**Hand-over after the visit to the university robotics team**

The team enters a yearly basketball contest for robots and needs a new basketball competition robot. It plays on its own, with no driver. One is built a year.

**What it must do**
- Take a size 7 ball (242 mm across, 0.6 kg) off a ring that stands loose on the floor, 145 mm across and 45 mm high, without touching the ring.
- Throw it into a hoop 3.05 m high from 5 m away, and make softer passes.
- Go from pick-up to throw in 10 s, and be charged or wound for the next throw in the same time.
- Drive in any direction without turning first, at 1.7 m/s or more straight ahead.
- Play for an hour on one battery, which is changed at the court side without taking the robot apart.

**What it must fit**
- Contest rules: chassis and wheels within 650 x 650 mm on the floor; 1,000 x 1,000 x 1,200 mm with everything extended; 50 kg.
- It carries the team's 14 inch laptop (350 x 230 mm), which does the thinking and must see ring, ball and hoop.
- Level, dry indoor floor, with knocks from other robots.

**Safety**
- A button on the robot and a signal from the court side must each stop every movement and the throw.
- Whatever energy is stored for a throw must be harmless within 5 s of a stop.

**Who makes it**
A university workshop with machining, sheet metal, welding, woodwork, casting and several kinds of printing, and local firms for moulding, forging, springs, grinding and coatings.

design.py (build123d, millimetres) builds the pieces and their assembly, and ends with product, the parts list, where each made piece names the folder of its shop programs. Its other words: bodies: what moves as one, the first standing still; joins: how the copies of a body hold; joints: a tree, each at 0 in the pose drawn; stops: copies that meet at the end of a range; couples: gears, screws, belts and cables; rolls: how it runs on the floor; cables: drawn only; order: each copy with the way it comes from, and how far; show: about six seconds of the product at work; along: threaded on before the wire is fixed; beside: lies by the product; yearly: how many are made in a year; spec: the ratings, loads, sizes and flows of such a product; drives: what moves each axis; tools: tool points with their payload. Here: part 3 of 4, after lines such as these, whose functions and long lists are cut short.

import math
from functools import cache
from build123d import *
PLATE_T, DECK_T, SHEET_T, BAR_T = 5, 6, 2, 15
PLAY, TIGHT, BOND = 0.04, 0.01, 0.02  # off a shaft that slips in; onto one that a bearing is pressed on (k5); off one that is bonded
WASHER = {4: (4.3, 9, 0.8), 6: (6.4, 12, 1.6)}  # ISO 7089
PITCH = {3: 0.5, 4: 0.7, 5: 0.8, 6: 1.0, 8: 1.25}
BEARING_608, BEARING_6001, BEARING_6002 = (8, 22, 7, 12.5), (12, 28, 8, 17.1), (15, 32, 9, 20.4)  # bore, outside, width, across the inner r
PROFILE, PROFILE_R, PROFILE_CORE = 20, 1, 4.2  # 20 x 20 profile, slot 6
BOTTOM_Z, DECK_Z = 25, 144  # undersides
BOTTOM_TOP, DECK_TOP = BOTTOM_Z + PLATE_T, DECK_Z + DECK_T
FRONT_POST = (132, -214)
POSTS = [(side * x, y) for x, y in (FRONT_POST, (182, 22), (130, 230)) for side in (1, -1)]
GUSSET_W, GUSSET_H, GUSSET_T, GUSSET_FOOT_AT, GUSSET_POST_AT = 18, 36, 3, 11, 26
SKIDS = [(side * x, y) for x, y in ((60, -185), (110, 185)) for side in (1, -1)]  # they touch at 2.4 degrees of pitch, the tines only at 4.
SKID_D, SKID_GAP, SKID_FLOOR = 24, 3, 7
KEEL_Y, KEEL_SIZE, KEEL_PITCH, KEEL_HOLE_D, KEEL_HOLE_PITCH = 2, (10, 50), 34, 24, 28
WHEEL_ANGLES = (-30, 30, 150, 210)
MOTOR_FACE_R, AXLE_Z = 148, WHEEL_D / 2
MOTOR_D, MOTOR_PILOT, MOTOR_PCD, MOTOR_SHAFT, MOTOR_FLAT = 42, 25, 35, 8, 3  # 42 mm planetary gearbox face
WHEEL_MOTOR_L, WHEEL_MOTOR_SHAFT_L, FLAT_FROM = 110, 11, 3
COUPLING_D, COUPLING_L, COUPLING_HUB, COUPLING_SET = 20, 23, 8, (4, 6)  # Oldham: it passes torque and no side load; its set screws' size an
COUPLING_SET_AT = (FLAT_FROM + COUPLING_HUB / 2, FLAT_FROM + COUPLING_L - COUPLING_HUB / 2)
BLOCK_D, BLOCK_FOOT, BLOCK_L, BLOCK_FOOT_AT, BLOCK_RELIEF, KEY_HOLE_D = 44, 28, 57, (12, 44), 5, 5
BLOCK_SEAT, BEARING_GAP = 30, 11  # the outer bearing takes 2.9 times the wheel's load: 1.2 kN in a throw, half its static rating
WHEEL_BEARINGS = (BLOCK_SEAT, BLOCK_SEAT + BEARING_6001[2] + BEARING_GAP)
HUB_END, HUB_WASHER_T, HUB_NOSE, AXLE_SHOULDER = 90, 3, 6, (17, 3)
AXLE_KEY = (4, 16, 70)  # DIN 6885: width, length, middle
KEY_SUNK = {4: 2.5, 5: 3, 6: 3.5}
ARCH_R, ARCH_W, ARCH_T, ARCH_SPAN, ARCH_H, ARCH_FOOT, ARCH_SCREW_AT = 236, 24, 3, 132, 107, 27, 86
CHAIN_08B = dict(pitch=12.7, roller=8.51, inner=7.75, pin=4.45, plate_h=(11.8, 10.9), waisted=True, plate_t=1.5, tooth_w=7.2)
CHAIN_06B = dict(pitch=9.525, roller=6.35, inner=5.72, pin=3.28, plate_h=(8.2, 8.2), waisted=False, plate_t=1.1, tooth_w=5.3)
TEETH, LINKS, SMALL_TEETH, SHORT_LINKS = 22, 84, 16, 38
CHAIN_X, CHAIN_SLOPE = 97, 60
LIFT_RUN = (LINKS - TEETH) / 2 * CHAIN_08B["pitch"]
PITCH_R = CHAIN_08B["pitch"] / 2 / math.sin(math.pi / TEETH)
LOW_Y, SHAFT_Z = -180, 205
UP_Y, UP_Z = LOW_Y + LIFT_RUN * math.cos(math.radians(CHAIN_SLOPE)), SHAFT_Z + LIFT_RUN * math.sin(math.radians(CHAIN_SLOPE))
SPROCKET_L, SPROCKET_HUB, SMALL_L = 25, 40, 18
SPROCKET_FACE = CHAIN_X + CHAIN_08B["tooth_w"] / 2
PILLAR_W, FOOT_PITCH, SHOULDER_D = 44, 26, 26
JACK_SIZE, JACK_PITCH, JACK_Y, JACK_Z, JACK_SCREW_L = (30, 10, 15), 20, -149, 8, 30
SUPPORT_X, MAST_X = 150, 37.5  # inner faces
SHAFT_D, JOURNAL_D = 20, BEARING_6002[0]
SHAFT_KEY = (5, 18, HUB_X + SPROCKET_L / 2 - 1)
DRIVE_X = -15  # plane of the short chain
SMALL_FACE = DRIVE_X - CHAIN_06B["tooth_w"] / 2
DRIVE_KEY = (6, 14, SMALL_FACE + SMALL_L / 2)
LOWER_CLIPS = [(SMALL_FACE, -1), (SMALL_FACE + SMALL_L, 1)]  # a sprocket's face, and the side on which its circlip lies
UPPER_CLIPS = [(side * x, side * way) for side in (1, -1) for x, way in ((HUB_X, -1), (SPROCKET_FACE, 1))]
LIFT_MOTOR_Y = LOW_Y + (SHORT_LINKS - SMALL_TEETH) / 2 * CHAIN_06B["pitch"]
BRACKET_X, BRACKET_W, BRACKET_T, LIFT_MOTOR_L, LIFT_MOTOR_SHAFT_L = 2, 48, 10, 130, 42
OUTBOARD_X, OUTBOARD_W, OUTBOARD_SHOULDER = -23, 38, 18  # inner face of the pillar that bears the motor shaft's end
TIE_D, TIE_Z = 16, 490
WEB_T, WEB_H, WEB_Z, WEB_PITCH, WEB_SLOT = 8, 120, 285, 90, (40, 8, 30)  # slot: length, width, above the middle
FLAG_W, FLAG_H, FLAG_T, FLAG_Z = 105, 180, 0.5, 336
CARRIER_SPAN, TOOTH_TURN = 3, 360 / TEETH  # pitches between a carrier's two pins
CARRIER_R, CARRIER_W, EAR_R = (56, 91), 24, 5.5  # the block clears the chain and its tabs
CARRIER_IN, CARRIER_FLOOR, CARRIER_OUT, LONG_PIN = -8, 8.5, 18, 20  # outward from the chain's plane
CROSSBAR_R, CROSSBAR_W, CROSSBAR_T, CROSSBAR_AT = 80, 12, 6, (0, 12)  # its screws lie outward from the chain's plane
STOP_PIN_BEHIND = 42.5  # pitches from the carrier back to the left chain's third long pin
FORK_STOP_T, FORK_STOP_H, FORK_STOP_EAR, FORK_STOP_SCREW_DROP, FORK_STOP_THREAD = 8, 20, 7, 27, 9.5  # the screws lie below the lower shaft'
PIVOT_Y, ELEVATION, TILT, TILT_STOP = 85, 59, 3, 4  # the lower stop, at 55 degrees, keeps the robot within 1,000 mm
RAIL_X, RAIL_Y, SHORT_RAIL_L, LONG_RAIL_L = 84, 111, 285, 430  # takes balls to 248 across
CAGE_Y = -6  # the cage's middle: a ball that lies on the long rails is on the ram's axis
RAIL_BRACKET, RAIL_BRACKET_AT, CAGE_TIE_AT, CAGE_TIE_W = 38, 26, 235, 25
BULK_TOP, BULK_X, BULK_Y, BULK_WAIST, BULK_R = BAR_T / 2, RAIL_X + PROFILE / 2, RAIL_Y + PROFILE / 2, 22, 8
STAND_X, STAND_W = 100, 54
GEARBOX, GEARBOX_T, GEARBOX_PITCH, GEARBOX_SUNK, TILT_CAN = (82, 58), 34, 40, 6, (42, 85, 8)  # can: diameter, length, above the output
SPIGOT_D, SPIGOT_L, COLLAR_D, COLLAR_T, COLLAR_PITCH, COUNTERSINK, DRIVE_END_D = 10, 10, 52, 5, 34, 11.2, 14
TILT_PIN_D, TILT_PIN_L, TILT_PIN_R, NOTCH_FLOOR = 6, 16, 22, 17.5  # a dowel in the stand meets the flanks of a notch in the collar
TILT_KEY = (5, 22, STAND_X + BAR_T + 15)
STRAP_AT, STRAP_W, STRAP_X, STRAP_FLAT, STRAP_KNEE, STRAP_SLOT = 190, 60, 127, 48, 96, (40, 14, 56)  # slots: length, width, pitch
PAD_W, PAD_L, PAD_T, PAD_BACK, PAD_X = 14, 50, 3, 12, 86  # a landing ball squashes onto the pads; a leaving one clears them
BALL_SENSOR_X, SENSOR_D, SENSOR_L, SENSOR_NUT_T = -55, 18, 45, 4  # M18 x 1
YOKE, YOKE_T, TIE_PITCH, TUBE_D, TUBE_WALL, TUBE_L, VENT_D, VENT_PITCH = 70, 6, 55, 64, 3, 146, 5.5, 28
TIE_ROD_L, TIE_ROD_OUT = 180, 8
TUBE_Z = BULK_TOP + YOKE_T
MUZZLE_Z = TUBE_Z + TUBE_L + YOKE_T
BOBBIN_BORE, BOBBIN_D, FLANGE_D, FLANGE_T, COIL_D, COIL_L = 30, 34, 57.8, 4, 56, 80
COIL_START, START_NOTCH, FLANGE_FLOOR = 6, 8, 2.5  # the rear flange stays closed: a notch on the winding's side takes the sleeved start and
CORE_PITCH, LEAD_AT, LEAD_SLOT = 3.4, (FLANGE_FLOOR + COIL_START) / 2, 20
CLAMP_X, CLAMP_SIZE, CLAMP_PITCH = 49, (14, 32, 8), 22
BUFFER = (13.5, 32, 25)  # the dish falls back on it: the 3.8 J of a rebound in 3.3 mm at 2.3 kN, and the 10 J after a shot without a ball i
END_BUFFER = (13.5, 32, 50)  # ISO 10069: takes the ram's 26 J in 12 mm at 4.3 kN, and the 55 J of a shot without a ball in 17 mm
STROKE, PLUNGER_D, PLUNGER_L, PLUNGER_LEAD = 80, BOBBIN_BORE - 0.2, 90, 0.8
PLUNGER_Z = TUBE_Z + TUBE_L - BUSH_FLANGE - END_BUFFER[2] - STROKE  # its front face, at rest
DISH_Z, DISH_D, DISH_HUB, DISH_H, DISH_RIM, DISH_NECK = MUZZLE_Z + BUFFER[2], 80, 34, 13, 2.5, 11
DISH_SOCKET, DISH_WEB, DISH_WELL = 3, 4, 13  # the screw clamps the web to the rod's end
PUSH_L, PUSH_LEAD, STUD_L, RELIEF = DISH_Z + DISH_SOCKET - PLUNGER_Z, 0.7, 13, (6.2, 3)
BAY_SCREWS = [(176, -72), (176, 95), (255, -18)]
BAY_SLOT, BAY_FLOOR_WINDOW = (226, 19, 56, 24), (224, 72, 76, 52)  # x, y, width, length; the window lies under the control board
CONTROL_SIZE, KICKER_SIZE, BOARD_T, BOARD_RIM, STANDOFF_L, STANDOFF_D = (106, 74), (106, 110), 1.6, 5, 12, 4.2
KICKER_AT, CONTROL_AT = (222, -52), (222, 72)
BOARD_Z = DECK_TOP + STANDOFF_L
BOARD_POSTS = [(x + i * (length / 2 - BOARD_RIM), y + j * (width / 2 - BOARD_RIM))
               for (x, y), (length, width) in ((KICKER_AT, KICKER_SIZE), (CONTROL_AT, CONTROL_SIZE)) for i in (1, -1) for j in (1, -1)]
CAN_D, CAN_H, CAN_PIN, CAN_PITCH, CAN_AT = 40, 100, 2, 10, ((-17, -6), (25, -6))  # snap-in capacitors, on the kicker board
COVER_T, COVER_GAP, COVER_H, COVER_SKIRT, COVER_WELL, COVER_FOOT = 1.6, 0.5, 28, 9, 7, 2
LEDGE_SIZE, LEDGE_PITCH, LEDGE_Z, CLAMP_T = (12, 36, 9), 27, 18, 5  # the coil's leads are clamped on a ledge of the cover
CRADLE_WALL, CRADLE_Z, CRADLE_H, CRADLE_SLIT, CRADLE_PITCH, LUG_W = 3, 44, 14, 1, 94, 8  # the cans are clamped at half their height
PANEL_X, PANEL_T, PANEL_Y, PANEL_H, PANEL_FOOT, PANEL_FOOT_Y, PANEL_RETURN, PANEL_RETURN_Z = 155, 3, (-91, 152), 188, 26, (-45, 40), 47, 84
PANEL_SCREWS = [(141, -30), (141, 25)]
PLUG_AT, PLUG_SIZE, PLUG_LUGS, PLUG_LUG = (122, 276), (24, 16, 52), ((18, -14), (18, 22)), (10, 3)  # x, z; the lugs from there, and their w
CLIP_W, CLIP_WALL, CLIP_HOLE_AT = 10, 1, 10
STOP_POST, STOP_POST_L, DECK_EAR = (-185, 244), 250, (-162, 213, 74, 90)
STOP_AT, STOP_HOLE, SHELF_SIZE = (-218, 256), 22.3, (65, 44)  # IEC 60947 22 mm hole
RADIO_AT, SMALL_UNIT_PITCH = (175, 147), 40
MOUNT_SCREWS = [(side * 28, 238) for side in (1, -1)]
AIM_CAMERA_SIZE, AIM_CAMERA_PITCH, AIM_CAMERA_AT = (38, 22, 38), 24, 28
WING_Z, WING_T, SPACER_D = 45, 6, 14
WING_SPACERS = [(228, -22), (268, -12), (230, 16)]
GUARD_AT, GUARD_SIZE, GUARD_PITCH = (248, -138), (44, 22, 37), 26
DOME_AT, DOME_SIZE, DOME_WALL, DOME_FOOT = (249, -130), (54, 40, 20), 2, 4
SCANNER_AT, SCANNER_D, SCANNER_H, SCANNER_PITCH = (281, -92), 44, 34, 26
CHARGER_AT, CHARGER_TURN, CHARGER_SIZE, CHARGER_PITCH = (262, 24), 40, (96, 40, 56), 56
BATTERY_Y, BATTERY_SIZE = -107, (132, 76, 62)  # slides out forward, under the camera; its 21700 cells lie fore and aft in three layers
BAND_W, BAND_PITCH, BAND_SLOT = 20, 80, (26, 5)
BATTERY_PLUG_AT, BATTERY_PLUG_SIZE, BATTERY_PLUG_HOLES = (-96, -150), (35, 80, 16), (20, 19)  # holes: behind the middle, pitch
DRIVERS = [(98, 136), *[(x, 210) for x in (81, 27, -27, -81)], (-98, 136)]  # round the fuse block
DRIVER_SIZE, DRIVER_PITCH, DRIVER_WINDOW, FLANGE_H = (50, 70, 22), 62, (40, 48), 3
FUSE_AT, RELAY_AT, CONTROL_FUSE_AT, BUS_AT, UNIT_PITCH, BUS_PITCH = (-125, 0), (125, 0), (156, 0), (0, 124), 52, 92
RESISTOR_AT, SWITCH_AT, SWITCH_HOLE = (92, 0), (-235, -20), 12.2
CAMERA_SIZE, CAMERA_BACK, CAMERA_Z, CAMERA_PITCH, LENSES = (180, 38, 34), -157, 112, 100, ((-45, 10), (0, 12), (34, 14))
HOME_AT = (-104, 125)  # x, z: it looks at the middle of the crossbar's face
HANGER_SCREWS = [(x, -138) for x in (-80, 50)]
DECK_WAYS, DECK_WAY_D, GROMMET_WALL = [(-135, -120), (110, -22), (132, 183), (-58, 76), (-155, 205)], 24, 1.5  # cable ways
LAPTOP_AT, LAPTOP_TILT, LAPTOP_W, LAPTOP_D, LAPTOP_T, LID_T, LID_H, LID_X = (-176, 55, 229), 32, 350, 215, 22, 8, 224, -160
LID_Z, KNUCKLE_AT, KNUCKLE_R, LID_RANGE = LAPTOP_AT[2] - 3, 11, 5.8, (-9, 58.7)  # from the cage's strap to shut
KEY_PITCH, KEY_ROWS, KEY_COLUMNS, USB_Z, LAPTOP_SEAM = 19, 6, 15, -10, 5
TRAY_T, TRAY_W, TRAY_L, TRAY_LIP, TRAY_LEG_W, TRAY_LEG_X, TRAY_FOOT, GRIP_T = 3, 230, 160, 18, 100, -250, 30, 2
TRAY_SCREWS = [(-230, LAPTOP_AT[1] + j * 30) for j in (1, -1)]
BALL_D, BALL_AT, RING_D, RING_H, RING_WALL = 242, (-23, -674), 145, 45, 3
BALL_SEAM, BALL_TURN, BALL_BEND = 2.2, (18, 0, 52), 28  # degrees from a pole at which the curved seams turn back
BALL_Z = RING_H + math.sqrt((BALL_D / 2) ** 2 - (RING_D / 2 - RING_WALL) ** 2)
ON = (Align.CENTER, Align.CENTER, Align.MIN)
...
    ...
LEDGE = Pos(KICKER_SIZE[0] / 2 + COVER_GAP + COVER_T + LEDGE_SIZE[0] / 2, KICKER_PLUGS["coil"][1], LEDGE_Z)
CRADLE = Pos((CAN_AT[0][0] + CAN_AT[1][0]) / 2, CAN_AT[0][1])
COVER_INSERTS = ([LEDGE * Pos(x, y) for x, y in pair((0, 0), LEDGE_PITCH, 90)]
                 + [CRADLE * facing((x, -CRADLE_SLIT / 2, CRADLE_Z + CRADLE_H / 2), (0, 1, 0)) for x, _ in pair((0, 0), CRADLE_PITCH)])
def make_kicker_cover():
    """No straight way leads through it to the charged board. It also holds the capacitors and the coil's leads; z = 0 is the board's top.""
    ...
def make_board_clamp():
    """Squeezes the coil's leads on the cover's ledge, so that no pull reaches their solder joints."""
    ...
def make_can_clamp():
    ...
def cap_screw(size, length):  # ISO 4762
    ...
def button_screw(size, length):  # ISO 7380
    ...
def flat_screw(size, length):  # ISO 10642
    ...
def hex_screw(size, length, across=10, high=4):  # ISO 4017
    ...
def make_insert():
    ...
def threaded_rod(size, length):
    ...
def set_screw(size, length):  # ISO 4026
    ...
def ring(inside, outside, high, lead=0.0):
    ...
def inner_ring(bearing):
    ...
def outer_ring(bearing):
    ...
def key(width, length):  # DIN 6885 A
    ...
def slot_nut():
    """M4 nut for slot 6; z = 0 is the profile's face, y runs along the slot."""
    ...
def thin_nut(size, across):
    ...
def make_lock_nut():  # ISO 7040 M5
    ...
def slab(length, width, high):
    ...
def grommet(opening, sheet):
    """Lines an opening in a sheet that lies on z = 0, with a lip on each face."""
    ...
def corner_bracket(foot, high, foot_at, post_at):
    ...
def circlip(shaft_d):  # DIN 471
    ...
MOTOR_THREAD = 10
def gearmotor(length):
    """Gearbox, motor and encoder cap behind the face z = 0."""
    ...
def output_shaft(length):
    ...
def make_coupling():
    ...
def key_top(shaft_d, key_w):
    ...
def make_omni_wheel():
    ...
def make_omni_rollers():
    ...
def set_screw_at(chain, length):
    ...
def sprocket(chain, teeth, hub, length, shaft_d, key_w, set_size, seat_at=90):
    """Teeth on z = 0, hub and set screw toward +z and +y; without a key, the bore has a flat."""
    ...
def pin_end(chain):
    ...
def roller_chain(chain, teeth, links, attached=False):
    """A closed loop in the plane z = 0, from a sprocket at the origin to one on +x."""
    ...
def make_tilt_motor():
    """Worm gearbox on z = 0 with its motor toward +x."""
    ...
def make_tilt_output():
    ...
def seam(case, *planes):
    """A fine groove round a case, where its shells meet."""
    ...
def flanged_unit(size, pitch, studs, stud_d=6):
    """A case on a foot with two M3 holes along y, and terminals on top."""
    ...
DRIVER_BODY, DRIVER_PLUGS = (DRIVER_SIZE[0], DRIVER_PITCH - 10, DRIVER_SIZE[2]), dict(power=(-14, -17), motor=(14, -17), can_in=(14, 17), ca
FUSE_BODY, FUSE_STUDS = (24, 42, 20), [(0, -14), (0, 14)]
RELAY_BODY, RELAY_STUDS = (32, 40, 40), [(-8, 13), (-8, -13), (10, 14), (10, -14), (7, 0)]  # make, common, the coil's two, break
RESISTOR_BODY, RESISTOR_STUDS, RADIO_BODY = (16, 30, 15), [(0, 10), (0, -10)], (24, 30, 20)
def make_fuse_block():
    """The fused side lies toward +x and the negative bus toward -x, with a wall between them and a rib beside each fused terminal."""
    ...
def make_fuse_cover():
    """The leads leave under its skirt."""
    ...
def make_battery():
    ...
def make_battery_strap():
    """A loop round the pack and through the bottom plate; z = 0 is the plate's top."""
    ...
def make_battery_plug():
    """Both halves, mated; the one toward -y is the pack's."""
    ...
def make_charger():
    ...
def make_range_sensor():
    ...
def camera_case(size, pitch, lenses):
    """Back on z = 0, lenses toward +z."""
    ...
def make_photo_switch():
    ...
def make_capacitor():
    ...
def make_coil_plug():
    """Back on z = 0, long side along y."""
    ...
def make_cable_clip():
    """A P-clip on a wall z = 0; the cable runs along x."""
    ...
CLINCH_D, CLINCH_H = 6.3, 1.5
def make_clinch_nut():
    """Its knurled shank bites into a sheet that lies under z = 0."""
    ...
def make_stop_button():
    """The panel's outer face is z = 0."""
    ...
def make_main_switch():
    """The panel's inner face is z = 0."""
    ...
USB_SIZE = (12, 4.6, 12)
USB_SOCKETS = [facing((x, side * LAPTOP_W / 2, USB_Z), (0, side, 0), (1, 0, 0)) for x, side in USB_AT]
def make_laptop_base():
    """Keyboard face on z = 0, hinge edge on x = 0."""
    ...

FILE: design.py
def make_laptop_lid():
    """Back on z = 0, screen toward -z, hinge edge on y = 0."""
    with BuildPart() as lid:
        with BuildSketch():
            RectangleRounded(LAPTOP_W, LID_H, 12, align=(Align.CENTER, Align.MIN))
        extrude(amount=-LID_T)
        fillet(lid.edges().group_by(Axis.Z)[-1], 3)
        seam(lid, Plane.XY.offset(-LAPTOP_SEAM))
        with Locations((0, LID_H / 2 + 6, -LID_T)):
            Box(LAPTOP_W - 36, LID_H - 44, 2, mode=Mode.SUBTRACT)
        with Locations(*[facing((side * 130, 0, -KNUCKLE_AT), (1, 0, 0)) for side in (1, -1)]):  # hinge knuckles
            Cylinder(KNUCKLE_R, 40)
    return lid.part


def make_usb_plug():
    with BuildPart() as plug:
        Box(16, 9, 24, align=ON)
        fillet(plug.edges().filter_by(Axis.Z), 2)
        Box(USB_SIZE[0], USB_SIZE[1] + PLAY, USB_SIZE[2], align=UNDER)  # the socket's springs grip the shell
    return plug.part


# ======== Props
def make_ball():
    """Eight panels: two great circles, and a seam with two rounded ends that runs between them on each side."""
    r, bend = BALL_D / 2 + 1, BALL_BEND
    centre = math.atan(math.tan(math.radians(bend)) * math.sqrt(2))
    tip = math.degrees(centre - math.asin(math.sin(centre) / math.sqrt(2)))

    def on_ball(from_pole, turn):
        x, out = polar(from_pole, r)
        return x, *polar(turn, out)

    with BuildPart() as groove:
        with BuildLine() as way:
            ThreePointArc(on_ball(bend, 45), on_ball(90, 45), on_ball(180 - bend, 45))
            ThreePointArc(on_ball(180 - bend, 45), on_ball(180 - tip, 90), on_ball(180 - bend, 135))
            ThreePointArc(on_ball(180 - bend, 135), on_ball(90, 135), on_ball(bend, 135))
            ThreePointArc(on_ball(bend, 135), on_ball(tip, 90), on_ball(bend, 45))
        with BuildSketch(Plane(way.line @ 0, x_dir=way.line @ 0, z_dir=way.line % 0)):
            Circle(BALL_SEAM)
        sweep()
    with BuildPart() as ball:
        Sphere(BALL_D / 2, rotation=(0, 0, 45))
        for turn in (0, 90):
            Torus(r, BALL_SEAM + 0.2, rotation=(turn, 0, 0), mode=Mode.SUBTRACT)
        with Locations(Pos(), FLIP):
            add(groove.part, mode=Mode.SUBTRACT)
        Sphere(BALL_D / 2 - 3, mode=Mode.SUBTRACT)
    return ball.part


# ======== Places
def across(x, y, z, side=1):
    """A place on an axis along x: z points to that side, y up."""
    return facing((x, y, z), (side, 0, 0), (0, side, 0))


def sloped(x, y, z, side=1):
    """As across, with y square to the chains' straight runs."""
    return across(x, y, z, side) * Rot(0, 0, side * CHAIN_SLOPE)


SIDES = (1, -1)

OUTWARD = facing((0, 0, 0), (0, 1, 0), (1, 0, 0))  # turns z onto a shaft's +y
WHEELS = [Rot(0, 0, a) * across(MOTOR_FACE_R, 0, AXLE_Z) for a in WHEEL_ANGLES]
SHAFTS = [(LOW_Y, SHAFT_Z), (UP_Y, UP_Z)]
SPROCKETS = [sloped(side * SPROCKET_FACE, y, z, -side) for y, z in SHAFTS for side in SIDES]
DRIVE_SPROCKET, MOTOR_SPROCKET = sloped(SMALL_FACE, LOW_Y, SHAFT_Z), across(SMALL_FACE, LIFT_MOTOR_Y, SHAFT_Z)
LIFT_MOTOR = across(BRACKET_X + BRACKET_T, LIFT_MOTOR_Y, SHAFT_Z, -1)
LIFT_CASE = LIFT_MOTOR * Rot(0, 0, 90)  # its socket faces the rear, clear of the side panel over the chains' whole take-up
OUTBOARD = across(OUTBOARD_X, LIFT_MOTOR_Y, SHAFT_Z, -1)
CHAIN_WAY = Vector(0, *polar(CHAIN_SLOPE, 1))
CHAINS = [facing((side * CHAIN_X, LOW_Y, SHAFT_Z), (side, 0, 0), CHAIN_WAY) for side in SIDES]
CARRIERS = [chain * Rot(0, 0, 180) for chain in CHAINS]
STOP_PIN = CHAINS[1] * Pos(LIFT_RUN, 0, pin_end(CHAIN_08B)) * Pos(*polar((LINKS / 2 - STOP_PIN_BEHIND) * TOOTH_TURN, PITCH_R))
LAUNCHER = Pos(0, PIVOT_Y, SHAFT_Z) * Rot(ELEVATION - 90, 0, 0)
AIM = Vector(0, *polar(ELEVATION, 1))
TRUNNIONS = [LAUNCHER * facing((0, 0, 0), (side, 0, 0), (0, side, 0)) for side in SIDES]
STANDS = [across(side * STAND_X, PIVOT_Y, SHAFT_Z, side) for side in SIDES]
SUPPORTS = [across(side * SUPPORT_X, LOW_Y, SHAFT_Z, side) for side in SIDES]
UPRIGHTS = [across(side * MAST_X, UP_Y, UP_Z, side) for side in SIDES]
STRAPS = [LAUNCHER * Pos(0, CAGE_Y, STRAP_AT) * Rot(0, 0, turn) for turn in (0, 180)]
STRAP_NUTS = [strap * facing((BULK_X, side * RAIL_Y, 0), (1, 0, 0), (0, 1, 0)) for strap in STRAPS for side in SIDES]
GUSSETS = [Pos(side * (FRONT_POST[0] + PROFILE / 2), FRONT_POST[1], BOTTOM_TOP) * Rot(0, 0, 90 - 90 * side) for side in SIDES]
GUSSETS += [Pos(STOP_POST[0], STOP_POST[1] - PROFILE / 2, DECK_TOP) * Rot(0, 0, -90)]
GUSSET_NUTS = [gusset * facing((0, 0, GUSSET_POST_AT), (1, 0, 0), (0, 1, 0)) for gusset in GUSSETS]
RAIL_BRACKETS = [LAUNCHER * Pos(x, y, BULK_TOP) * Rot(0, 0, math.copysign(90, -y)) * Pos(PROFILE / 2, 0, 0) for x, y in RAILS]
CAGE_TIE = LAUNCHER * facing((0, CAGE_Y + BULK_Y, CAGE_TIE_AT), (0, 1, 0), (1, 0, 0))
CAGE_NUTS = [at * facing((0, 0, RAIL_BRACKET_AT), (1, 0, 0), (0, 1, 0)) for at in RAIL_BRACKETS] + [CAGE_TIE * Pos(side * RAIL_X, 0, 0) for side in SIDES]
CAPS = [LAUNCHER * Pos(x, y, BULK_TOP + SHORT_RAIL_L) for x, y in RAILS[:2]]
CAMERA = facing((0, CAMERA_BACK, CAMERA_Z), (0, -1, 0), (1, 0, 0))
HOME = facing((HOME_AT[0], CAMERA_BACK, HOME_AT[1]), (0, -1, 0), (1, 0, 0))
BALL_SENSOR = LAUNCHER * Pos(BALL_SENSOR_X, 0, 0)
SHELF_Z = DECK_TOP + STOP_POST_L
STOP = Pos(*STOP_AT, SHELF_Z + PLATE_T)
AIM_CAMERA = Pos(0, 0, DECK_TOP) * MOUNT_FACE
KICKER = Pos(*KICKER_AT, BOARD_Z + BOARD_T)
CLAMP_PLACES = [KICKER * at for at in COVER_INSERTS]
CHARGER = Pos(*CHARGER_AT, WING_Z + WING_T) * Rot(0, 0, CHARGER_TURN)
USB_PLUGS = [LAPTOP.location * at for at in USB_SOCKETS]
FERRITE_AT, FERRITE_WAY = Vector(-367, -200, 244), Vector(-0.4, -0.1, -1).normalized()
INLINE_AT, INLINE_WAY = Vector(368, 0, 120), Vector(0.55, 0, -0.84).normalized()


def on_sprocket(place, chain, length, tip, screw_l):
    return place * Pos(0, tip + screw_l, set_screw_at(chain, length)) * OUTWARD


if __name__ == "__main__":
    post, arch, skid, block, axle, spacer = make_post(), make_wheel_arch(), make_skid(), make_wheel_block(), make_wheel_axle(), make_wing_spacer()
    motor, motor_shaft, wheel, rollers = gearmotor(WHEEL_MOTOR_L), output_shaft(WHEEL_MOTOR_SHAFT_L), make_omni_wheel(), make_omni_rollers()
    bearing_spacer, coupling, cable_clip, insert = make_bearing_spacer(), make_coupling(), make_cable_clip(), make_insert()
    support, upright, sleeve, stand = make_shaft_support(), make_upright(), make_shaft_sleeve(), make_launcher_stand()
    chain_wheel = sprocket(CHAIN_08B, TEETH, SPROCKET_HUB, SPROCKET_L, JOURNAL_D, SHAFT_KEY[0], 6)
    chain, carrier, tine = roller_chain(CHAIN_08B, TEETH, LINKS, attached=True), make_carrier(), make_tine()
    short_rail, long_rail, strap, cap, pad = make_short_rail(), make_long_rail(), make_cage_strap(), make_rail_cap(), make_landing_pad()
    driver, photo_switch, capacitor, usb_plug = flanged_unit(DRIVER_BODY, DRIVER_PITCH, DRIVER_PLUGS.values(), 10), make_photo_switch(), make_capacitor(), make_usb_plug()
    deck_grommet, band, seats = grommet(Circle(DECK_WAY_D / 2), DECK_T), make_battery_strap(), SUPPORTS + UPRIGHTS + STANDS
    tie_rod, lock_nut, jack_block = threaded_rod(5, TIE_ROD_L), make_lock_nut(), make_jack_block()
    gusset, rail_bracket = corner_bracket(GUSSET_W, GUSSET_H, GUSSET_FOOT_AT, GUSSET_POST_AT), corner_bracket(RAIL_BRACKET, RAIL_BRACKET, RAIL_BRACKET_AT, RAIL_BRACKET_AT)
    assembly = Compound(children=[
        Pos(0, 0, BOTTOM_Z) * make_bottom_plate(),  # Bottom plate-1
        Pos(0, 0, DECK_Z) * make_deck(),  # Deck-1
        *[at * post for at in down(POSTS, BOTTOM_TOP)],  # Post
        *[at * cap_screw(5, 16) for at in up(POSTS, BOTTOM_Z) + down(POSTS, DECK_TOP) + up([STOP_POST], DECK_Z) + down([STOP_POST], SHELF_Z + PLATE_T)],  # Post screw
        Pos(0, KEEL_Y, BOTTOM_TOP) * make_keel(),  # Keel-1
        *[at * cap_screw(5, 16) for at in down(KEEL_SCREWS, DECK_TOP)],  # Keel screw
        *[at * skid for at in up(SKIDS, BOTTOM_Z)],  # Skid
        *[at * cap_screw(4, 12) for at in up(SKIDS, BOTTOM_Z - SKID_FLOOR)],  # Skid screw
        *[at * gusset for at in GUSSETS],  # Gusset
        *[at * slot_nut() for at in GUSSET_NUTS + STRAP_NUTS + CAGE_NUTS],  # Slot nut
        *[at * button_screw(4, 8) for at in [nut * Pos(0, 0, GUSSET_T) for nut in GUSSET_NUTS] + [at * Pos(GUSSET_FOOT_AT, 0, GUSSET_T) for at in GUSSETS]],  # Gusset screw
        *[at * block for at in WHEELS],  # Wheel block
        *[at * Pos(0, 0, z) * outer_ring(BEARING_6001) for at in WHEELS for z in WHEEL_BEARINGS],  # Wheel bearing outer
        *[at * Pos(0, 0, z) * inner_ring(BEARING_6001) for at in WHEELS for z in WHEEL_BEARINGS],  # Wheel bearing inner
        *[at * Pos(0, 0, BLOCK_SEAT + BEARING_6001[2]) * bearing_spacer for at in WHEELS],  # Bearing spacer
        *[at * axle for at in WHEELS],  # Wheel axle
        *[at * coupling for at in WHEELS],  # Coupling
        *[at * motor for at in WHEELS],  # Wheel motor
        *[at * motor_shaft for at in WHEELS],  # Wheel motor shaft
        *[at * Pos(x, y, BLOCK_L) * ring(*WASHER[4]) for at in WHEELS for x, y in MOTOR_HOLES],  # Bearing washer
        *[at * Pos(x, y, BLOCK_L + WASHER[4][2]) * cap_screw(4, 65) for at in WHEELS for x, y in MOTOR_HOLES],  # Wheel motor screw
        *[at * Pos(0, MOTOR_FLAT + COUPLING_SET[1], z) * OUTWARD * set_screw(*COUPLING_SET) for at in WHEELS for z in COUPLING_SET_AT],  # Coupling set screw
        *[at * Pos(0, BEARING_6001[0] / 2 - KEY_SUNK[4], AXLE_KEY[2]) * key(*AXLE_KEY[:2]) for at in WHEELS],  # Axle key
        *[at * wheel for at in WHEELS],  # Omni wheel
        *[at * rollers for at in WHEELS],  # Omni rollers
        *[at * Pos(0, 0, HUB_END) * ring(5.3, 20, HUB_WASHER_T) for at in WHEELS],  # Hub washer
        *[at * Pos(0, 0, HUB_END + HUB_WASHER_T) * cap_screw(5, 14) for at in WHEELS],  # Hub screw
        *[at * cap_screw(5, 14) for at in up(BLOCK_SCREWS + KEEL_SCREWS, BOTTOM_Z)],  # Block screw
        *[Rot(0, 0, a) * Pos(ARCH_R, 0, BOTTOM_TOP) * arch for a in WHEEL_ANGLES],  # Wheel arch
        *[at * button_screw(4, 8) for at in down(ARCH_SCREWS, BOTTOM_TOP + ARCH_T)],  # Arch screw
        Pos(0, BATTERY_Y, BOTTOM_TOP) * make_battery(),  # Battery-1
        *[at * band for at in down(pair((0, BATTERY_Y), BAND_PITCH), BOTTOM_TOP)],  # Battery strap
        Pos(*BATTERY_PLUG_AT, BOTTOM_TOP) * make_battery_plug(),  # Battery plug-1
        *[at * cap_screw(3, 20) for at in down(BATTERY_PLUG_SCREWS, BOTTOM_TOP + BATTERY_PLUG_SIZE[2])],  # Battery plug screw
        *[at * driver for at in down(DRIVERS, BOTTOM_TOP)],  # Motor driver
        Pos(*FUSE_AT, BOTTOM_TOP) * flanged_unit(FUSE_BODY, UNIT_PITCH, FUSE_STUDS),  # Fuse holder-1
        Pos(*RELAY_AT, BOTTOM_TOP) * flanged_unit(RELAY_BODY, UNIT_PITCH, RELAY_STUDS),  # Power relay-1
        Pos(*CONTROL_FUSE_AT, BOTTOM_TOP) * flanged_unit(FUSE_BODY, UNIT_PITCH, FUSE_STUDS),  # Control fuse-1
        Pos(*BUS_AT, BOTTOM_TOP) * make_fuse_block(),  # Fuse block-1
        Pos(*BUS_AT, BOTTOM_TOP) * make_fuse_cover(),  # Fuse cover-1
        Pos(*RESISTOR_AT, BOTTOM_TOP) * flanged_unit(RESISTOR_BODY, SMALL_UNIT_PITCH, RESISTOR_STUDS),  # Brake resistor-1
        Pos(*RADIO_AT, DECK_TOP) * flanged_unit(RADIO_BODY, SMALL_UNIT_PITCH, [(0, 0)], 10),  # Radio stop-1
        *[at * cap_screw(3, 8) for at in down(UNIT_SCREWS, BOTTOM_TOP + FLANGE_H) + down(RADIO_SCREWS, DECK_TOP + FLANGE_H)],  # Unit screw
        *[at * spacer for at in down(WING_SPACERS, BOTTOM_TOP)],  # Wing spacer
        Pos(0, 0, WING_Z) * make_wing(),  # Wing-1
        *[at * cap_screw(5, 25) for at in up(WING_SPACERS, BOTTOM_Z)],  # Wing screw
        Pos(*GUARD_AT, WING_Z) * make_guard_block(),  # Guard block-1
        Pos(*SCANNER_AT, WING_Z) * make_range_sensor(),  # Range sensor-1
        CHARGER * make_charger(),  # Charger-1
        *[at * button_screw(4, 12) for at in down(SCANNER_SCREWS, WING_Z + WING_T) + up(CHARGER_SCREWS, WING_Z)],  # Wing unit screw
        Pos(*DOME_AT, WING_Z + WING_T) * make_wing_cover(),  # Wing cover-1
        *[at * cap_screw(4, 20) for at in down(GUARD_SCREWS, WING_Z + WING_T + DOME_FOOT)],  # Guard screw
        *[at * support for at in SUPPORTS],  # Shaft support
        *[at * upright for at in UPRIGHTS],  # Upright
        *[at * stand for at in STANDS],  # Launcher stand
        across(BRACKET_X, LIFT_MOTOR_Y, SHAFT_Z) * make_motor_bracket(),  # Motor bracket-1
        OUTBOARD * make_outboard_pillar(),  # Outboard pillar-1
        OUTBOARD * outer_ring(BEARING_608),  # Outboard bearing outer-1
        OUTBOARD * inner_ring(BEARING_608),  # Outboard bearing inner-1
        Pos(0, 0, DECK_TOP) * make_motor_slide(),  # Motor slide-1
        *[at * ring(*WASHER[4]) for at in down(SLIDE_SCREWS, DECK_TOP + PLATE_T)],  # Slide washer
        *[at * cap_screw(4, 12) for at in down(SLIDE_SCREWS, DECK_TOP + PLATE_T + WASHER[4][2])],  # Slide screw
        *[at * jack_block for at in down(JACKS, DECK_TOP)],  # Jack block
        *[at * cap_screw(4, 20) for at in down(JACK_SCREWS, DECK_TOP + JACK_SIZE[2])],  # Jack block screw
        *[facing((x, LOW_Y + PILLAR_W / 2 + JACK_SCREW_L, DECK_TOP + JACK_Z), (0, 1, 0), (1, 0, 0)) * hex_screw(6, JACK_SCREW_L) for x, _ in JACKS],  # Jack screw
        across(-SUPPORT_X, LOW_Y, SHAFT_Z) * make_fork_stop(),  # Fork stop-1
        across(SUPPORT_X, LOW_Y, SHAFT_Z, -1) * make_right_fork_stop(),  # Right fork stop-1
        *[at * tap * Pos(0, 0, FORK_STOP_T) * cap_screw(6, 16) for at in SUPPORTS for tap in FORK_STOP_TAPS],  # Fork stop screw
        *[at * cap_screw(6, 16) for at in up(MAST_SCREWS + STAND_SCREWS, DECK_Z)],  # Foot screw
        *[at * ring(*WASHER[6]) for at in up(SUPPORT_SCREWS, DECK_Z)],  # Tension washer
        *[at * hex_screw(6, 20) for at in up(SUPPORT_SCREWS, DECK_Z - WASHER[6][2])],  # Support screw
        *[at * cap_screw(5, 14) for at in up(BRACKET_SCREWS, DECK_TOP)],  # Bracket screw
        *[at * outer_ring(BEARING_6002) for at in seats],  # Bearing outer
        *[at * inner_ring(BEARING_6002) for at in seats],  # Bearing inner
        sloped(0, LOW_Y, SHAFT_Z) * make_lower_shaft(),  # Lower shaft-1
        sloped(0, UP_Y, UP_Z) * make_upper_shaft(),  # Upper shaft-1
        *[across(side * SPROCKET_FACE, LOW_Y, SHAFT_Z, side) * sleeve for side in SIDES],  # Shaft sleeve
        *[at * chain_wheel for at in SPROCKETS],  # Sprocket
        *[at * Pos(0, JOURNAL_D / 2 - KEY_SUNK[5], SPROCKET_FACE - SHAFT_KEY[2]) * key(*SHAFT_KEY[:2]) for at in SPROCKETS],  # Shaft key
        *[on_sprocket(at, CHAIN_08B, SPROCKET_L, key_top(JOURNAL_D, 5), 10) * set_screw(6, 10) for at in SPROCKETS],  # Sprocket set screw
        *[across(x, UP_Y, UP_Z, side) * circlip(JOURNAL_D) for x, side in UPPER_CLIPS],  # Sprocket circlip
        *[across(x, LOW_Y, SHAFT_Z, side) * circlip(SHAFT_D) for x, side in LOWER_CLIPS],  # Drive circlip
        *[at * chain for at in CHAINS],  # Chain
        STOP_PIN * ring(0, CHAIN_08B["pin"], LONG_PIN - pin_end(CHAIN_08B)),  # Stop pin-1
        DRIVE_SPROCKET * sprocket(CHAIN_06B, SMALL_TEETH, 34, SMALL_L, SHAFT_D, DRIVE_KEY[0], 4, 90 - CHAIN_SLOPE),  # Drive sprocket-1
        DRIVE_SPROCKET * Pos(0, SHAFT_D / 2 - KEY_SUNK[6], SMALL_L / 2) * key(*DRIVE_KEY[:2]),  # Drive key-1
        on_sprocket(DRIVE_SPROCKET, CHAIN_06B, SMALL_L, key_top(SHAFT_D, 6), 5) * set_screw(4, 5),  # Drive set screw-1
        MOTOR_SPROCKET * sprocket(CHAIN_06B, SMALL_TEETH, 26, SMALL_L, MOTOR_SHAFT, 0, 5),  # Motor sprocket-1
        on_sprocket(MOTOR_SPROCKET, CHAIN_06B, SMALL_L, MOTOR_FLAT, 10) * set_screw(5, 10),  # Motor set screw-1
        across(DRIVE_X, LOW_Y, SHAFT_Z) * roller_chain(CHAIN_06B, SMALL_TEETH, SHORT_LINKS),  # Drive chain-1
        LIFT_CASE * gearmotor(LIFT_MOTOR_L),  # Lift motor-1
        LIFT_MOTOR * output_shaft(LIFT_MOTOR_SHAFT_L),  # Lift motor shaft-1
        *[LIFT_MOTOR * Pos(x, y, BRACKET_T) * cap_screw(4, 16) for x, y in MOTOR_HOLES],  # Lift motor screw
        across(0, UP_Y, TIE_Z) * make_mast_tie(),  # Mast tie-1
        *[at * Pos(*UPRIGHT_TIE, BAR_T) * cap_screw(6, 25) for at in UPRIGHTS],  # Tie screw
        facing((0, UP_Y, WEB_Z), (0, -1, 0), (1, 0, 0)) * make_mast_web(),  # Mast web-1
        *[at * Pos(x, y, BAR_T) * button_screw(4, 25) for at in UPRIGHTS for x, y in UPRIGHT_WEB],  # Web screw
        facing((0, UP_Y - PILLAR_W / 2, FLAG_Z), (0, -1, 0), (1, 0, 0)) * make_flag(),  # Flag-1
        *[at * carrier for at in CARRIERS],  # Carrier
        *[CARRIERS[0] * Pos(0, 0, z) * tine for z in (0, -2 * CHAIN_X)],  # Tine
        CARRIERS[0] * facing((CROSSBAR_R, CARRIER_W / 2, -CHAIN_X), (0, 1, 0), (0, 0, 1)) * make_crossbar(),  # Crossbar-1
        *[CARRIERS[0] * facing((CROSSBAR_R, -CARRIER_W / 2, x - CHAIN_X), (0, -1, 0)) * button_screw(4, 30) for x, _ in CROSSBAR_TAPS],  # Fork screw
        LAUNCHER * make_bulkhead(),  # Bulkhead-1
        TRUNNIONS[0] * make_drive_trunnion(),  # Drive trunnion-1
        TRUNNIONS[1] * make_trunnion(),  # Trunnion-1
        *[at * Pos(x, y, BULK_X + COLLAR_T) * flat_screw(5, 14) for at in TRUNNIONS for x, y in COLLAR_SCREWS],  # Trunnion screw
        TRUNNIONS[0] * Pos(0, DRIVE_END_D / 2 - KEY_SUNK[5], TILT_KEY[2]) * key(*TILT_KEY[:2]),  # Tilt key-1
        STANDS[0] * TILT_PIN * Pos(0, 0, -TILT_PIN_SUNK) * ring(0, TILT_PIN_D, TILT_PIN_L, 0.6),  # Tilt pin-1
        STANDS[0] * Pos(0, 0, BAR_T) * make_tilt_motor(),  # Tilt motor-1
        TRUNNIONS[0] * Pos(0, 0, STAND_X + BAR_T) * make_tilt_output(),  # Tilt motor output-1
        *[STANDS[0] * at * cap_screw(5, 35) for at in down(square(GEARBOX_PITCH), BAR_T + GEARBOX_T - GEARBOX_SUNK)],  # Tilt motor screw
        *[LAUNCHER * at * short_rail for at in down(RAILS[:2], BULK_TOP)],  # Short rail
        *[LAUNCHER * at * long_rail for at in down(RAILS[2:], BULK_TOP)],  # Long rail
        *[LAUNCHER * at * cap_screw(5, 30) for at in up(RAILS, -BULK_TOP)],  # Rail screw
        *[at * rail_bracket for at in RAIL_BRACKETS],  # Rail bracket
        *[LAUNCHER * at * button_screw(4, 12) for at in down(RAIL_BRACKET_SCREWS, BULK_TOP + GUSSET_T)],  # Rail bracket screw
        CAGE_TIE * make_cage_tie(),  # Cage tie-1
        *[at * Pos(0, 0, GUSSET_T) * button_screw(4, 8) for at in CAGE_NUTS],  # Cage screw
        *[at * strap for at in STRAPS],  # Cage strap
        *[at * Pos(0, 0, SHEET_T) * ring(*WASHER[4]) for at in STRAP_NUTS],  # Strap washer
        *[at * Pos(0, 0, SHEET_T + WASHER[4][2]) * button_screw(4, 8) for at in STRAP_NUTS],  # Strap screw
        *[at * cap for at in CAPS],  # Rail cap
        *[at * Pos(0, 0, 8) * cap_screw(5, 20) for at in CAPS],  # Rail cap screw
        *[LAUNCHER * facing((math.copysign(PAD_X, x), y - PROFILE / 2, BULK_TOP + LONG_RAIL_L - PAD_BACK - PAD_L / 2), (0, -1, 0), (1, 0, 0)) * pad for x, y in RAILS[2:]],  # Landing pad
        LAUNCHER * Pos(0, 0, BULK_TOP) * make_rear_yoke(),  # Rear yoke-1
        LAUNCHER * Pos(0, 0, TUBE_Z) * make_bobbin(),  # Bobbin-1
        LAUNCHER * Pos(0, 0, TUBE_Z + COIL_START) * ring(BOBBIN_D, COIL_D, COIL_L),  # Coil-1
        LAUNCHER * Pos(0, 0, TUBE_Z) * make_coil_wrap(),  # Coil wrap-1
        LAUNCHER * Pos(0, 0, TUBE_Z) * make_yoke_tube(),  # Yoke tube-1
        LAUNCHER * Pos(0, 0, TUBE_Z + TUBE_L) * make_front_yoke(),  # Front yoke-1
        LAUNCHER * Pos(0, 0, TUBE_Z + TUBE_L) * make_guide_bush(),  # Guide bush-1
        LAUNCHER * Pos(0, 0, MUZZLE_Z) * ring(*BUFFER),  # Buffer-1
        LAUNCHER * Pos(0, 0, PLUNGER_Z + STROKE) * ring(*END_BUFFER),  # End buffer-1
        LAUNCHER * Pos(0, 0, TUBE_Z) * make_lead_guard(),  # Lead guard-1
        LAUNCHER * Pos(0, 0, TUBE_Z) * make_lead_clamp(),  # Lead clamp-1
        *[LAUNCHER * at * cap_screw(4, 30) for at in down(CLAMP_SCREWS, TUBE_Z + LEAD_AT + CLAMP_SIZE[2])],  # Lead clamp screw
        *[LAUNCHER * at * tie_rod for at in down(square(TIE_PITCH), MUZZLE_Z + TIE_ROD_OUT)],  # Yoke rod

        *[LAUNCHER * at * lock_nut for at in down(square(TIE_PITCH), MUZZLE_Z)],  # Yoke nut
        LAUNCHER * Pos(0, 0, PLUNGER_Z) * make_plunger(),  # Plunger-1
        LAUNCHER * Pos(0, 0, PLUNGER_Z) * make_push_rod(),  # Push rod-1
        LAUNCHER * Pos(0, 0, DISH_Z) * make_dish(),  # Dish-1
        LAUNCHER * Pos(0, 0, PLUNGER_Z + PUSH_L + DISH_WEB) * ring(*WASHER[6]),  # Dish washer-1
        LAUNCHER * Pos(0, 0, PLUNGER_Z + PUSH_L + DISH_WEB + WASHER[6][2]) * button_screw(6, 16),  # Dish screw-1
        *[at * photo_switch for at in (HOME * Pos(0, 0, -15), BALL_SENSOR * Pos(0, 0, -15))],  # Photo switch
        *[at * thin_nut(SENSOR_D, 24) for at in (HOME, HOME * Pos(0, 0, -SHEET_T) * FLIP, BALL_SENSOR * Pos(0, 0, BULK_TOP), BALL_SENSOR * Pos(0, 0, -BULK_TOP) * FLIP)],  # Switch nut
        Pos(0, 0, DECK_Z) * make_camera_hanger(),  # Camera hanger-1
        CAMERA * camera_case(CAMERA_SIZE, CAMERA_PITCH, LENSES),  # Depth camera-1
        Pos(0, 0, DECK_TOP) * make_camera_mount(),  # Camera mount-1
        AIM_CAMERA * camera_case(AIM_CAMERA_SIZE, AIM_CAMERA_PITCH, LENSES[1:2]),  # Aiming camera-1
        *[at * button_screw(4, 8) for at in [AIM_CAMERA * p for p in up(pair((0, 0), AIM_CAMERA_PITCH), -SHEET_T)] + down(MOUNT_SCREWS, DECK_TOP + SHEET_T)],  # Mount screw
        *[at * button_screw(4, 8) for at in [CAMERA * p for p in up(pair((0, 0), CAMERA_PITCH), -SHEET_T)] + up(HANGER_SCREWS, DECK_Z - SHEET_T)],  # Camera screw
        Pos(*SWITCH_AT, DECK_Z) * make_main_switch(),  # Main switch-1
        Pos(*SWITCH_AT, DECK_TOP) * thin_nut(12, 16),  # Main switch nut-1
        Pos(0, 0, DECK_TOP) * make_side_panel(),  # Side panel-1
        PLUG * make_coil_plug(),  # Coil plug-1
        *[PLUG * at * cap_screw(3, 6) for at in down(PLUG_LUGS, PLUG_LUG[1])],  # Plug screw
        *[at * cable_clip for at in CLIPS],  # Cable clip
        *[at * Pos(0, CLIP_HOLE_AT, 2 * CLIP_WALL) * button_screw(3, 6) for at in CLIPS],  # Clip screw
        BAY_CLIP * Pos(0, CLIP_HOLE_AT) * make_clinch_nut(),  # Clinch nut-1
        Pos(0, 0, DECK_TOP) * make_bay(),  # Bay-1
        *[at * deck_grommet for at in down(DECK_WAYS, DECK_Z)],  # Deck grommet
        Pos(*BAY_SLOT[:2], DECK_Z) * grommet(RectangleRounded(*BAY_SLOT[2:], 8), DECK_T + SHEET_T),  # Bay grommet-1
        *[at * ring(3, STANDOFF_D, STANDOFF_L) for at in down(BOARD_POSTS, DECK_TOP)],  # Standoff
        Pos(*STOP_POST, DECK_TOP) * make_stop_post(),  # Stop post-1
        Pos(0, 0, SHELF_Z) * make_stop_shelf(),  # Stop shelf-1
        STOP * make_stop_button(),  # Stop button-1
        STOP * Pos(0, 0, -PLATE_T) * FLIP * thin_nut(22, 27),  # Stop button nut-1
        *[at * button_screw(4, 8) for at in down(PANEL_SCREWS, DECK_TOP + PANEL_T) + down(BAY_SCREWS, DECK_TOP + SHEET_T) + down(TRAY_SCREWS, DECK_TOP + TRAY_T)],  # Panel screw
        Pos(*KICKER_AT, BOARD_Z) * make_kicker_board(),  # Kicker board-1
        *[Pos(*KICKER_AT) * at * capacitor for at in down(CAN_AT, BOARD_Z + BOARD_T)],  # Capacitor
        Pos(*CONTROL_AT, BOARD_Z) * make_control_board(),  # Control board-1
        *[at * button_screw(3, 6) for at in down(BOARD_POSTS[4:], BOARD_Z + BOARD_T)],  # Board screw
        KICKER * make_kicker_cover(),  # Kicker cover-1
        *[at * insert for at in CLAMP_PLACES],  # Cover insert
        KICKER * LEDGE * make_board_clamp(),  # Board clamp-1
        KICKER * CRADLE * make_can_clamp(),  # Can clamp-1
        *[at * Pos(0, 0, CLAMP_T + CRADLE_SLIT) * cap_screw(3, 12) for at in CLAMP_PLACES],  # Clamp screw
        *[at * button_screw(3, 8) for at in down(BOARD_POSTS[:4], BOARD_Z + BOARD_T + COVER_FOOT)],  # Cover screw
        Pos(0, LAPTOP_AT[1], DECK_TOP) * make_laptop_tray(),  # Laptop tray-1
        *[LAPTOP.location * Pos(TRAY_L / 2, side * 88, -LAPTOP_T - GRIP_T) * slab(130, 50, GRIP_T) for side in SIDES],  # Laptop tape
        LAPTOP.location * make_laptop_base(),  # Laptop base-1
        across(LID_X, LAPTOP_AT[1], LID_Z) * make_laptop_lid(),  # Laptop lid-1
        *[at * usb_plug for at in USB_PLUGS],  # USB plug
        facing(FERRITE_AT, FERRITE_WAY) * Pos(0, 0, -12) * ring(4, 12, 24, 1.5),  # Ferrite-1
        facing(INLINE_AT, INLINE_WAY) * Pos(0, 0, -22) * ring(6.4, 13, 44, 1.2),  # Inline plug-1
        Pos(*BALL_AT) * ring(RING_D - 2 * RING_WALL, RING_D, RING_H),  # Ball stand-1
        Pos(*BALL_AT, BALL_Z) * Rot(*BALL_TURN) * make_ball(),  # Basketball-1
    ])


# ======== Pieces
ALU, SHEET_ALU, STEEL, IRON = "aluminium 6061-T6", "aluminium 5052-H32", "steel C45", "mild steel S235"
MADE = {
    "Bottom plate": (ALU, "aluminium"), "Deck": (ALU, "aluminium"), "Post": ("aluminium 6063-T6", "aluminium"), "Wheel arch": (SHEET_ALU, "aluminium"),
    "Wing": (ALU, "aluminium"), "Wing spacer": (ALU, "aluminium"), "Guard block": (ALU, "aluminium"), "Wing cover": ("PA12", "#4c5254 plastic"),
    "Keel": (ALU, "aluminium"), "Skid": ("PA12", "black plastic"),
    "Wheel block": (ALU, "#232427 anodised"), "Wheel axle": (STEEL, "blackened steel"), "Bearing spacer": (ALU, "aluminium"),
    "Shaft support": (ALU, "aluminium"), "Upright": (ALU, "aluminium"), "Mast tie": (ALU, "aluminium"), "Mast web": (ALU, "#232427 anodised"), "Motor bracket": (ALU, "#232427 anodised"),
    "Outboard pillar": (ALU, "#232427 anodised"), "Motor slide": (ALU, "#232427 anodised"), "Jack block": (ALU, "#232427 anodised"),
    "Fork stop": (STEEL, "blackened steel"), "Right fork stop": (STEEL, "blackened steel"),
    "Lower shaft": (STEEL, "steel"), "Upper shaft": (STEEL, "steel"), "Shaft sleeve": (ALU, "aluminium"), "Flag": ("card", "white card"),
    "Carrier": (ALU, "#232427 anodised"), "Tine": ("alloy steel 42CrMo4", "#5a5048 paint"), "Crossbar": (ALU, "aluminium"),
    "Launcher stand": (ALU, "#232427 anodised"), "Bulkhead": (ALU, "#232427 anodised"), "Trunnion": (STEEL, "blackened steel"), "Drive trunnion": (STEEL, "blackened steel"),
    "Short rail": ("aluminium 6063-T6", "aluminium"), "Long rail": ("aluminium 6063-T6", "aluminium"), "Cage strap": (SHEET_ALU, "#66675e paint"),
    "Rail cap": ("PA12", "black plastic"), "Landing pad": ("rubber", "black rubber"), "Cage tie": (SHEET_ALU, "#66675e paint"),
    "Rear yoke": (IRON, "blackened steel"), "Front yoke": (IRON, "blackened steel"), "Yoke tube": (IRON, "blackened steel"), "Bobbin": ("acetal (POM)", "white plastic"),
    "Guide bush": ("phosphor bronze", "bronze"), "Plunger": (IRON, "blackened steel"), "Push rod": (ALU, "#232427 anodised"),
    "Dish": (ALU, "#232427 anodised"), "Lead guard": ("PA12", "black plastic"), "Lead clamp": ("PA12", "black plastic"),
    "Bay": (SHEET_ALU, "#202228 paint"), "Side panel": (SHEET_ALU, "#202322 paint"), "Camera hanger": (SHEET_ALU, "black paint"), "Laptop tray": (SHEET_ALU, "black paint"),
    "Camera mount": (SHEET_ALU, "black paint"), "Stop post": ("aluminium 6063-T6", "#232427 anodised"), "Stop shelf": (ALU, "yellow paint"),
    "Control board": ("FR4", "green plastic"), "Kicker board": ("FR4", "green plastic"), "Kicker cover": ("PA12", "black plastic"),
    "Board clamp": ("PA12", "black plastic"), "Can clamp": ("PA12", "black plastic"),
}
# Screws in metal threads, the set screws among them, go in with medium threadlocker.
STANDARD = {
    "Post screw": "ISO4762 M5x16", "Gusset screw": "ISO7380 M4x8", "Wheel bearing outer": "BEARING 6001", "Wheel bearing inner": "BEARING 6001",
    "Bearing washer": "ISO7089 M4", "Wheel motor screw": "ISO4762 M4x65", "Coupling set screw": "ISO4026 M4x6", "Hub screw": "ISO4762 M5x14", "Block screw": "ISO4762 M5x14",
    "Arch screw": "ISO7380 M4x8", "Battery plug screw": "ISO4762 M3x20", "Unit screw": "ISO4762 M3x8", "Wing screw": "ISO4762 M5x25", "Wing unit screw": "ISO7380 M4x12",
    "Foot screw": "ISO4762 M6x16", "Tension washer": "ISO7089 M6", "Support screw": "ISO4017 M6x20", "Bracket screw": "ISO4762 M5x14",
    "Keel screw": "ISO4762 M5x16", "Skid screw": "ISO4762 M4x12", "Guard screw": "ISO4762 M4x20", "Slide washer": "ISO7089 M4", "Slide screw": "ISO4762 M4x12",
    "Jack block screw": "ISO4762 M4x20", "Jack screw": "ISO4017 M6x30", "Fork stop screw": "ISO4762 M6x16", "Outboard bearing outer": "BEARING 608", "Outboard bearing inner": "BEARING 608",
    "Tilt pin": "ISO2338 6x16", "Rail bracket screw": "ISO7380 M4x12", "Cage screw": "ISO7380 M4x8", "Lead clamp screw": "ISO4762 M4x30", "Mount screw": "ISO7380 M4x8",
    "Bearing outer": "BEARING 6002", "Bearing inner": "BEARING 6002", "Sprocket set screw": "ISO4026 M6x10", "Drive set screw": "ISO4026 M4x5",
    "Motor set screw": "ISO4026 M5x10", "Lift motor screw": "ISO4762 M4x16", "Tie screw": "ISO4762 M6x25", "Web screw": "ISO7380 M4x25", "Fork screw": "ISO7380 M4x30",
    "Trunnion screw": "ISO10642 M5x14", "Tilt motor screw": "ISO4762 M5x35", "Rail screw": "ISO4762 M5x30", "Strap washer": "ISO7089 M4", "Strap screw": "ISO7380 M4x8",
    "Rail cap screw": "ISO4762 M5x20", "Yoke rod": "ROD M5x180", "Yoke nut": "ISO7040 M5", "Dish washer": "ISO7089 M6", "Dish screw": "ISO7380 M6x16", "Camera screw": "ISO7380 M4x8",
    "Plug screw": "ISO4762 M3x6", "Standoff": "STANDOFF M3x12", "Panel screw": "ISO7380 M4x8", "Board screw": "ISO7380 M3x6", "Cover screw": "ISO7380 M3x8",
    "Clip screw": "ISO7380 M3x6", "Cover insert": "INSERT M3x6", "Clamp screw": "ISO4762 M3x12",
}


def thread(d, start, end, male=False, pitch=None):
    return {"male": male, "d": d, "pitch": pitch or PITCH[d], "from": list(start), "to": list(end)}


def holes(d, points, start, end):
    return [thread(d, (x, y, start), (x, y, end)) for x, y in points]


def set_thread(d, chain, length, hub, floor):
    return [thread(d, (0, hub / 2, set_screw_at(chain, length)), (0, floor, set_screw_at(chain, length)))]


def unit(name, finish, grams, material="plastic", **more):
    return {"bought": name, "finish": finish, "material": material, "grams": grams, **more}


WHEEL_MOTOR = "planetary gear motor 42 mm, 24 V 90 W, 24:1, with short shaft and 500-line encoder"
LIFT_GEARMOTOR = "planetary gear motor 42 mm, 24 V 60 W, 51:1, with long shaft, 500-line encoder and spring-applied brake"
LIFT_CHAIN = "roller chain ISO 606 08B-1, 84 links, A1 attachments, joining links with one long pin and its clip"
TILT_MOTOR = "worm gear motor 82 x 58, 24 V 45 W, 300:1, self-locking to 50 N m, 14 mm keyed hollow shaft, with absolute encoder"
FUSE_BLOCK = "8-way blade fuse block with negative bus and clip-on cover, 100 A 32 V, M6 studs, fuses 6 x 15 A and 5 A"
OMNI, NOTEBOOK = "omni wheel 125 mm, double row, 12 mm keyed bore", "laptop 14 inch, with torque hinges and its own battery"
BOUGHT = {
    "Gusset": unit("corner bracket 18 x 36 for 20 mm profile", "aluminium", 10, "aluminium"),
    "Rail bracket": unit("corner bracket 38 x 38 for 20 mm profile", "aluminium", 20, "aluminium"),
    "Slot nut": unit("T-slot nut M4, slot 6", "zinc steel", 2.4, "steel", threads=holes(4, [(0, 0)], -0.4, -5)),
    "Wheel motor": unit(WHEEL_MOTOR, "#1c1c1e paint", 560, "steel", threads=holes(4, MOTOR_HOLES, 0, -MOTOR_THREAD)),
    "Wheel motor shaft": unit(WHEEL_MOTOR, "steel", 10, "steel"),
    "Coupling": unit("Oldham coupling 20 x 23, 7 N m, iron hubs with 8 mm D bores, bronze slider", "blackened steel", 38, "steel",
                     threads=[thread(COUPLING_SET[0], (0, COUPLING_D / 2, z), (0, MOTOR_FLAT, z)) for z in COUPLING_SET_AT]),
    "Axle key": unit("parallel key DIN 6885 A 4x4x16", "steel", 2, "steel"),
    "Omni wheel": unit(OMNI, "#1e1f21 plastic", 200, "PA6-GF30"),
    "Omni rollers": unit(OMNI, "#2c2e2c rubber", 150, "rubber"),
    "Hub washer": unit("shaft end washer 5.3x20x3", "zinc steel", 6.9, "steel"),
    "Battery": unit("lithium-ion battery pack 7S2P of 21700 cells, 25.9 V 10 Ah 70 A, with protection board and thermistor", "#141715 plastic", 1120),
    "Battery strap": unit("hook-and-loop battery strap 20 mm, non-slip", "black fabric", 6, "fabric"),
    "Battery plug": unit("two-pole battery connector 80 A, both halves", "black plastic", 60),
    "Motor driver": unit("DC servo driver 24 V 10 A, 15 A peak, CAN, encoder input", "#1c1c1e paint", 85, "aluminium"),
    "Fuse holder": unit("fuse holder with MIDI fuse 60 A 32 V", "black plastic", 35),
    "Power relay": unit("changeover power relay 24 V coil 2 W, contacts 80 A and 60 A", "black plastic", 60),
    "Brake resistor": unit("aluminium-clad resistor 1 ohm 25 W", "aluminium", 20, "aluminium"),
    "Radio stop": unit("radio stop receiver 24 V 0.5 W, contact 3 A that opens when the signal ends", "black plastic", 25),
    "Control fuse": unit("fuse holder with blade fuse 2 A 32 V", "black plastic", 30),
    "Fuse block": unit(FUSE_BLOCK, "black plastic", 180),
    "Fuse cover": unit(FUSE_BLOCK, "#5a5e62 plastic", 35),
    "Range sensor": unit("laser range sensor 5 V 1 W, 0.1 to 8 m", "black plastic", 60, threads=holes(4, pair((0, 0), SCANNER_PITCH, 90), 0, -9)),
    "Charger": unit("capacitor charger module 24 V to 380 V DC, 70 W, isolated, with 5 V enable input and cut-off", "#b4b0a2 plastic", 230, threads=holes(4, pair((0, 0), CHARGER_PITCH), 0, 8)),
    "Sprocket": unit("sprocket 08B-1, 22 teeth, bore 15 with keyway", "#35322d paint", 460, "steel", threads=set_thread(6, CHAIN_08B, SPROCKET_L, SPROCKET_HUB, 9.8)),
    "Shaft key": unit("parallel key DIN 6885 A 5x5x18", "steel", 3.3, "steel"),
    "Sprocket circlip": unit("circlip DIN 471 15 x 1", "blackened steel", 0.9, "spring steel"),
    "Drive circlip": unit("circlip DIN 471 20 x 1.2", "blackened steel", 1.6, "spring steel"),
    "Chain": unit(LIFT_CHAIN, "#2a2826 paint", 760, "steel"),
    "Stop pin": unit(LIFT_CHAIN, "#2a2826 paint", 1.5, "steel"),
    "Drive sprocket": unit("sprocket 06B-1, 16 teeth, bore 20 with keyway", "blackened steel", 110, "steel", threads=set_thread(4, CHAIN_06B, SMALL_L, 34, 12.8)),
    "Drive key": unit("parallel key DIN 6885 A 6x6x14", "steel", 3.6, "steel"),
    "Motor sprocket": unit("sprocket 06B-1, 16 teeth, D bore 8", "blackened steel", 115, "steel", threads=set_thread(5, CHAIN_06B, SMALL_L, 26, MOTOR_FLAT)),
    "Drive chain": unit("roller chain ISO 606 06B-1, 38 links", "blackened steel", 148, "steel"),
    "Lift motor": unit(LIFT_GEARMOTOR, "#1c1c1e paint", 720, "steel", threads=holes(4, MOTOR_HOLES, 0, -MOTOR_THREAD)),
    "Lift motor shaft": unit(LIFT_GEARMOTOR, "steel", 18, "steel"),
    "Tilt key": unit("parallel key DIN 6885 A 5x5x22", "steel", 4.1, "steel"),
    "Tilt motor": unit(TILT_MOTOR, "#2a2b2d paint", 900, "steel"),
    "Tilt motor output": unit(TILT_MOTOR, "steel", 70, "steel"),
    "Coil": unit("solenoid coil: 860 turns of 0.95 mm grade 2 enamelled copper wire, 3 ohm, varnished, start and finish sleeved", "copper", 770, "copper"),
    "Coil wrap": unit("aramid insulating tape 0.13 mm, class H, four layers", "#d8cca0 plastic", 7),
    "Buffer": unit("polyurethane buffer 32 x 13.5 x 25, 90 Shore A", "#c8a020 rubber", 20, "rubber"),
    "End buffer": unit("polyurethane buffer ISO 10069 32 x 13.5 x 50, 90 Shore A", "#c8a020 rubber", 41, "rubber"),
    "Photo switch": unit("photoelectric switch M18, diffuse, 5 V, range set by a trimmer", "#c8b828 plastic", 18, threads=[thread(SENSOR_D, (0, 0, 0), (0, 0, SENSOR_L), True, 1)]),
    "Switch nut": unit("lock nut M18x1", "black plastic", 1.2, threads=[thread(SENSOR_D, (0, 0, 0), (0, 0, SENSOR_NUT_T), pitch=1)]),
    "Depth camera": unit("USB depth camera 5 V 2.5 W", "#17191d plastic", 220, threads=holes(4, pair((0, 0), CAMERA_PITCH), 0, 8)),
    "Aiming camera": unit("USB machine vision camera 5 V 1 W, with lens", "#17191d plastic", 40, threads=holes(4, pair((0, 0), AIM_CAMERA_PITCH), 0, 8)),
    "Main switch": unit("toggle switch 80 A 32 V DC, M12 bush", "black plastic", 45, threads=[thread(12, (0, 0, 0), (0, 0, 12), True, 1)]),
    "Main switch nut": unit("panel nut M12x1", "zinc steel", 3.4, "steel", threads=[thread(12, (0, 0, 0), (0, 0, SENSOR_NUT_T), pitch=1)]),
    "Coil plug": unit("two-pole power connector 120 A 600 V, latched and finger-proof, panel half with gland and cable half with cable grip", "#b81810 plastic", 35),
    "Cable clip": unit("nylon P-clip for 8 mm cable", "#b8bcb8 plastic", 0.6),
    "Clinch nut": unit("self-clinching nut M3 for 2 mm sheet", "zinc steel", 0.4, "steel", threads=holes(3, [(0, 0)], -0.6, -SHEET_T - CLINCH_H)),
    "Stop button": unit("emergency stop button 22 mm, latching, normally closed, 24 V 3 A", "red plastic", 45, threads=[thread(22, (0, 0, 0), (0, 0, -14), True, 1)]),
    "Stop button nut": unit("panel nut M22x1", "black plastic", 1.2, threads=[thread(22, (0, 0, 0), (0, 0, SENSOR_NUT_T), pitch=1)]),
    "Capacitor": unit("snap-in electrolytic capacitor 2200 uF 400 V, 40 x 100", "#22203a plastic", 160, "aluminium"),
    "Deck grommet": unit("cable grommet for a 24 mm hole in 6 mm plate", "black rubber", 1.5, "rubber"),
    "Bay grommet": unit("oval cable grommet 56 x 24 for 8 mm plate", "black rubber", 3, "rubber"),
    "Laptop tape": unit("hook-and-loop tape 50 mm, self-adhesive", "black plastic", 6),
    "Laptop base": unit(NOTEBOOK, "#14161f plastic", 1500),
    "Laptop lid": unit(NOTEBOOK, "#111214 plastic", 600),
    "USB plug": unit("USB A plug of a moulded lead", "#15171c plastic", 5),
    "Ferrite": unit("cable ferrite 12 x 24", "#1b2a38 plastic", 8),
    "Inline plug": unit("inline two-pole connector 10 A", "#c01830 plastic", 6),
    "Ball stand": unit("ball stand ring 145 x 45", "#dcdce6 plastic", 80, prop=True),
    "Basketball": unit("basketball size 7", "#b03018 rubber", 600, "rubber", prop=True),
}
pieces = {name: {"folder": name.lower().replace(" ", "_"), "material": material, "finish": finish} for name, (material, finish) in MADE.items()}
pieces |= {name: {"bought": size} for name, size in STANDARD.items()} | BOUGHT
pieces["Push rod"]["threads"] = [thread(8, (0, 0, -STUD_L), (0, 0, -RELIEF[1]), True)]
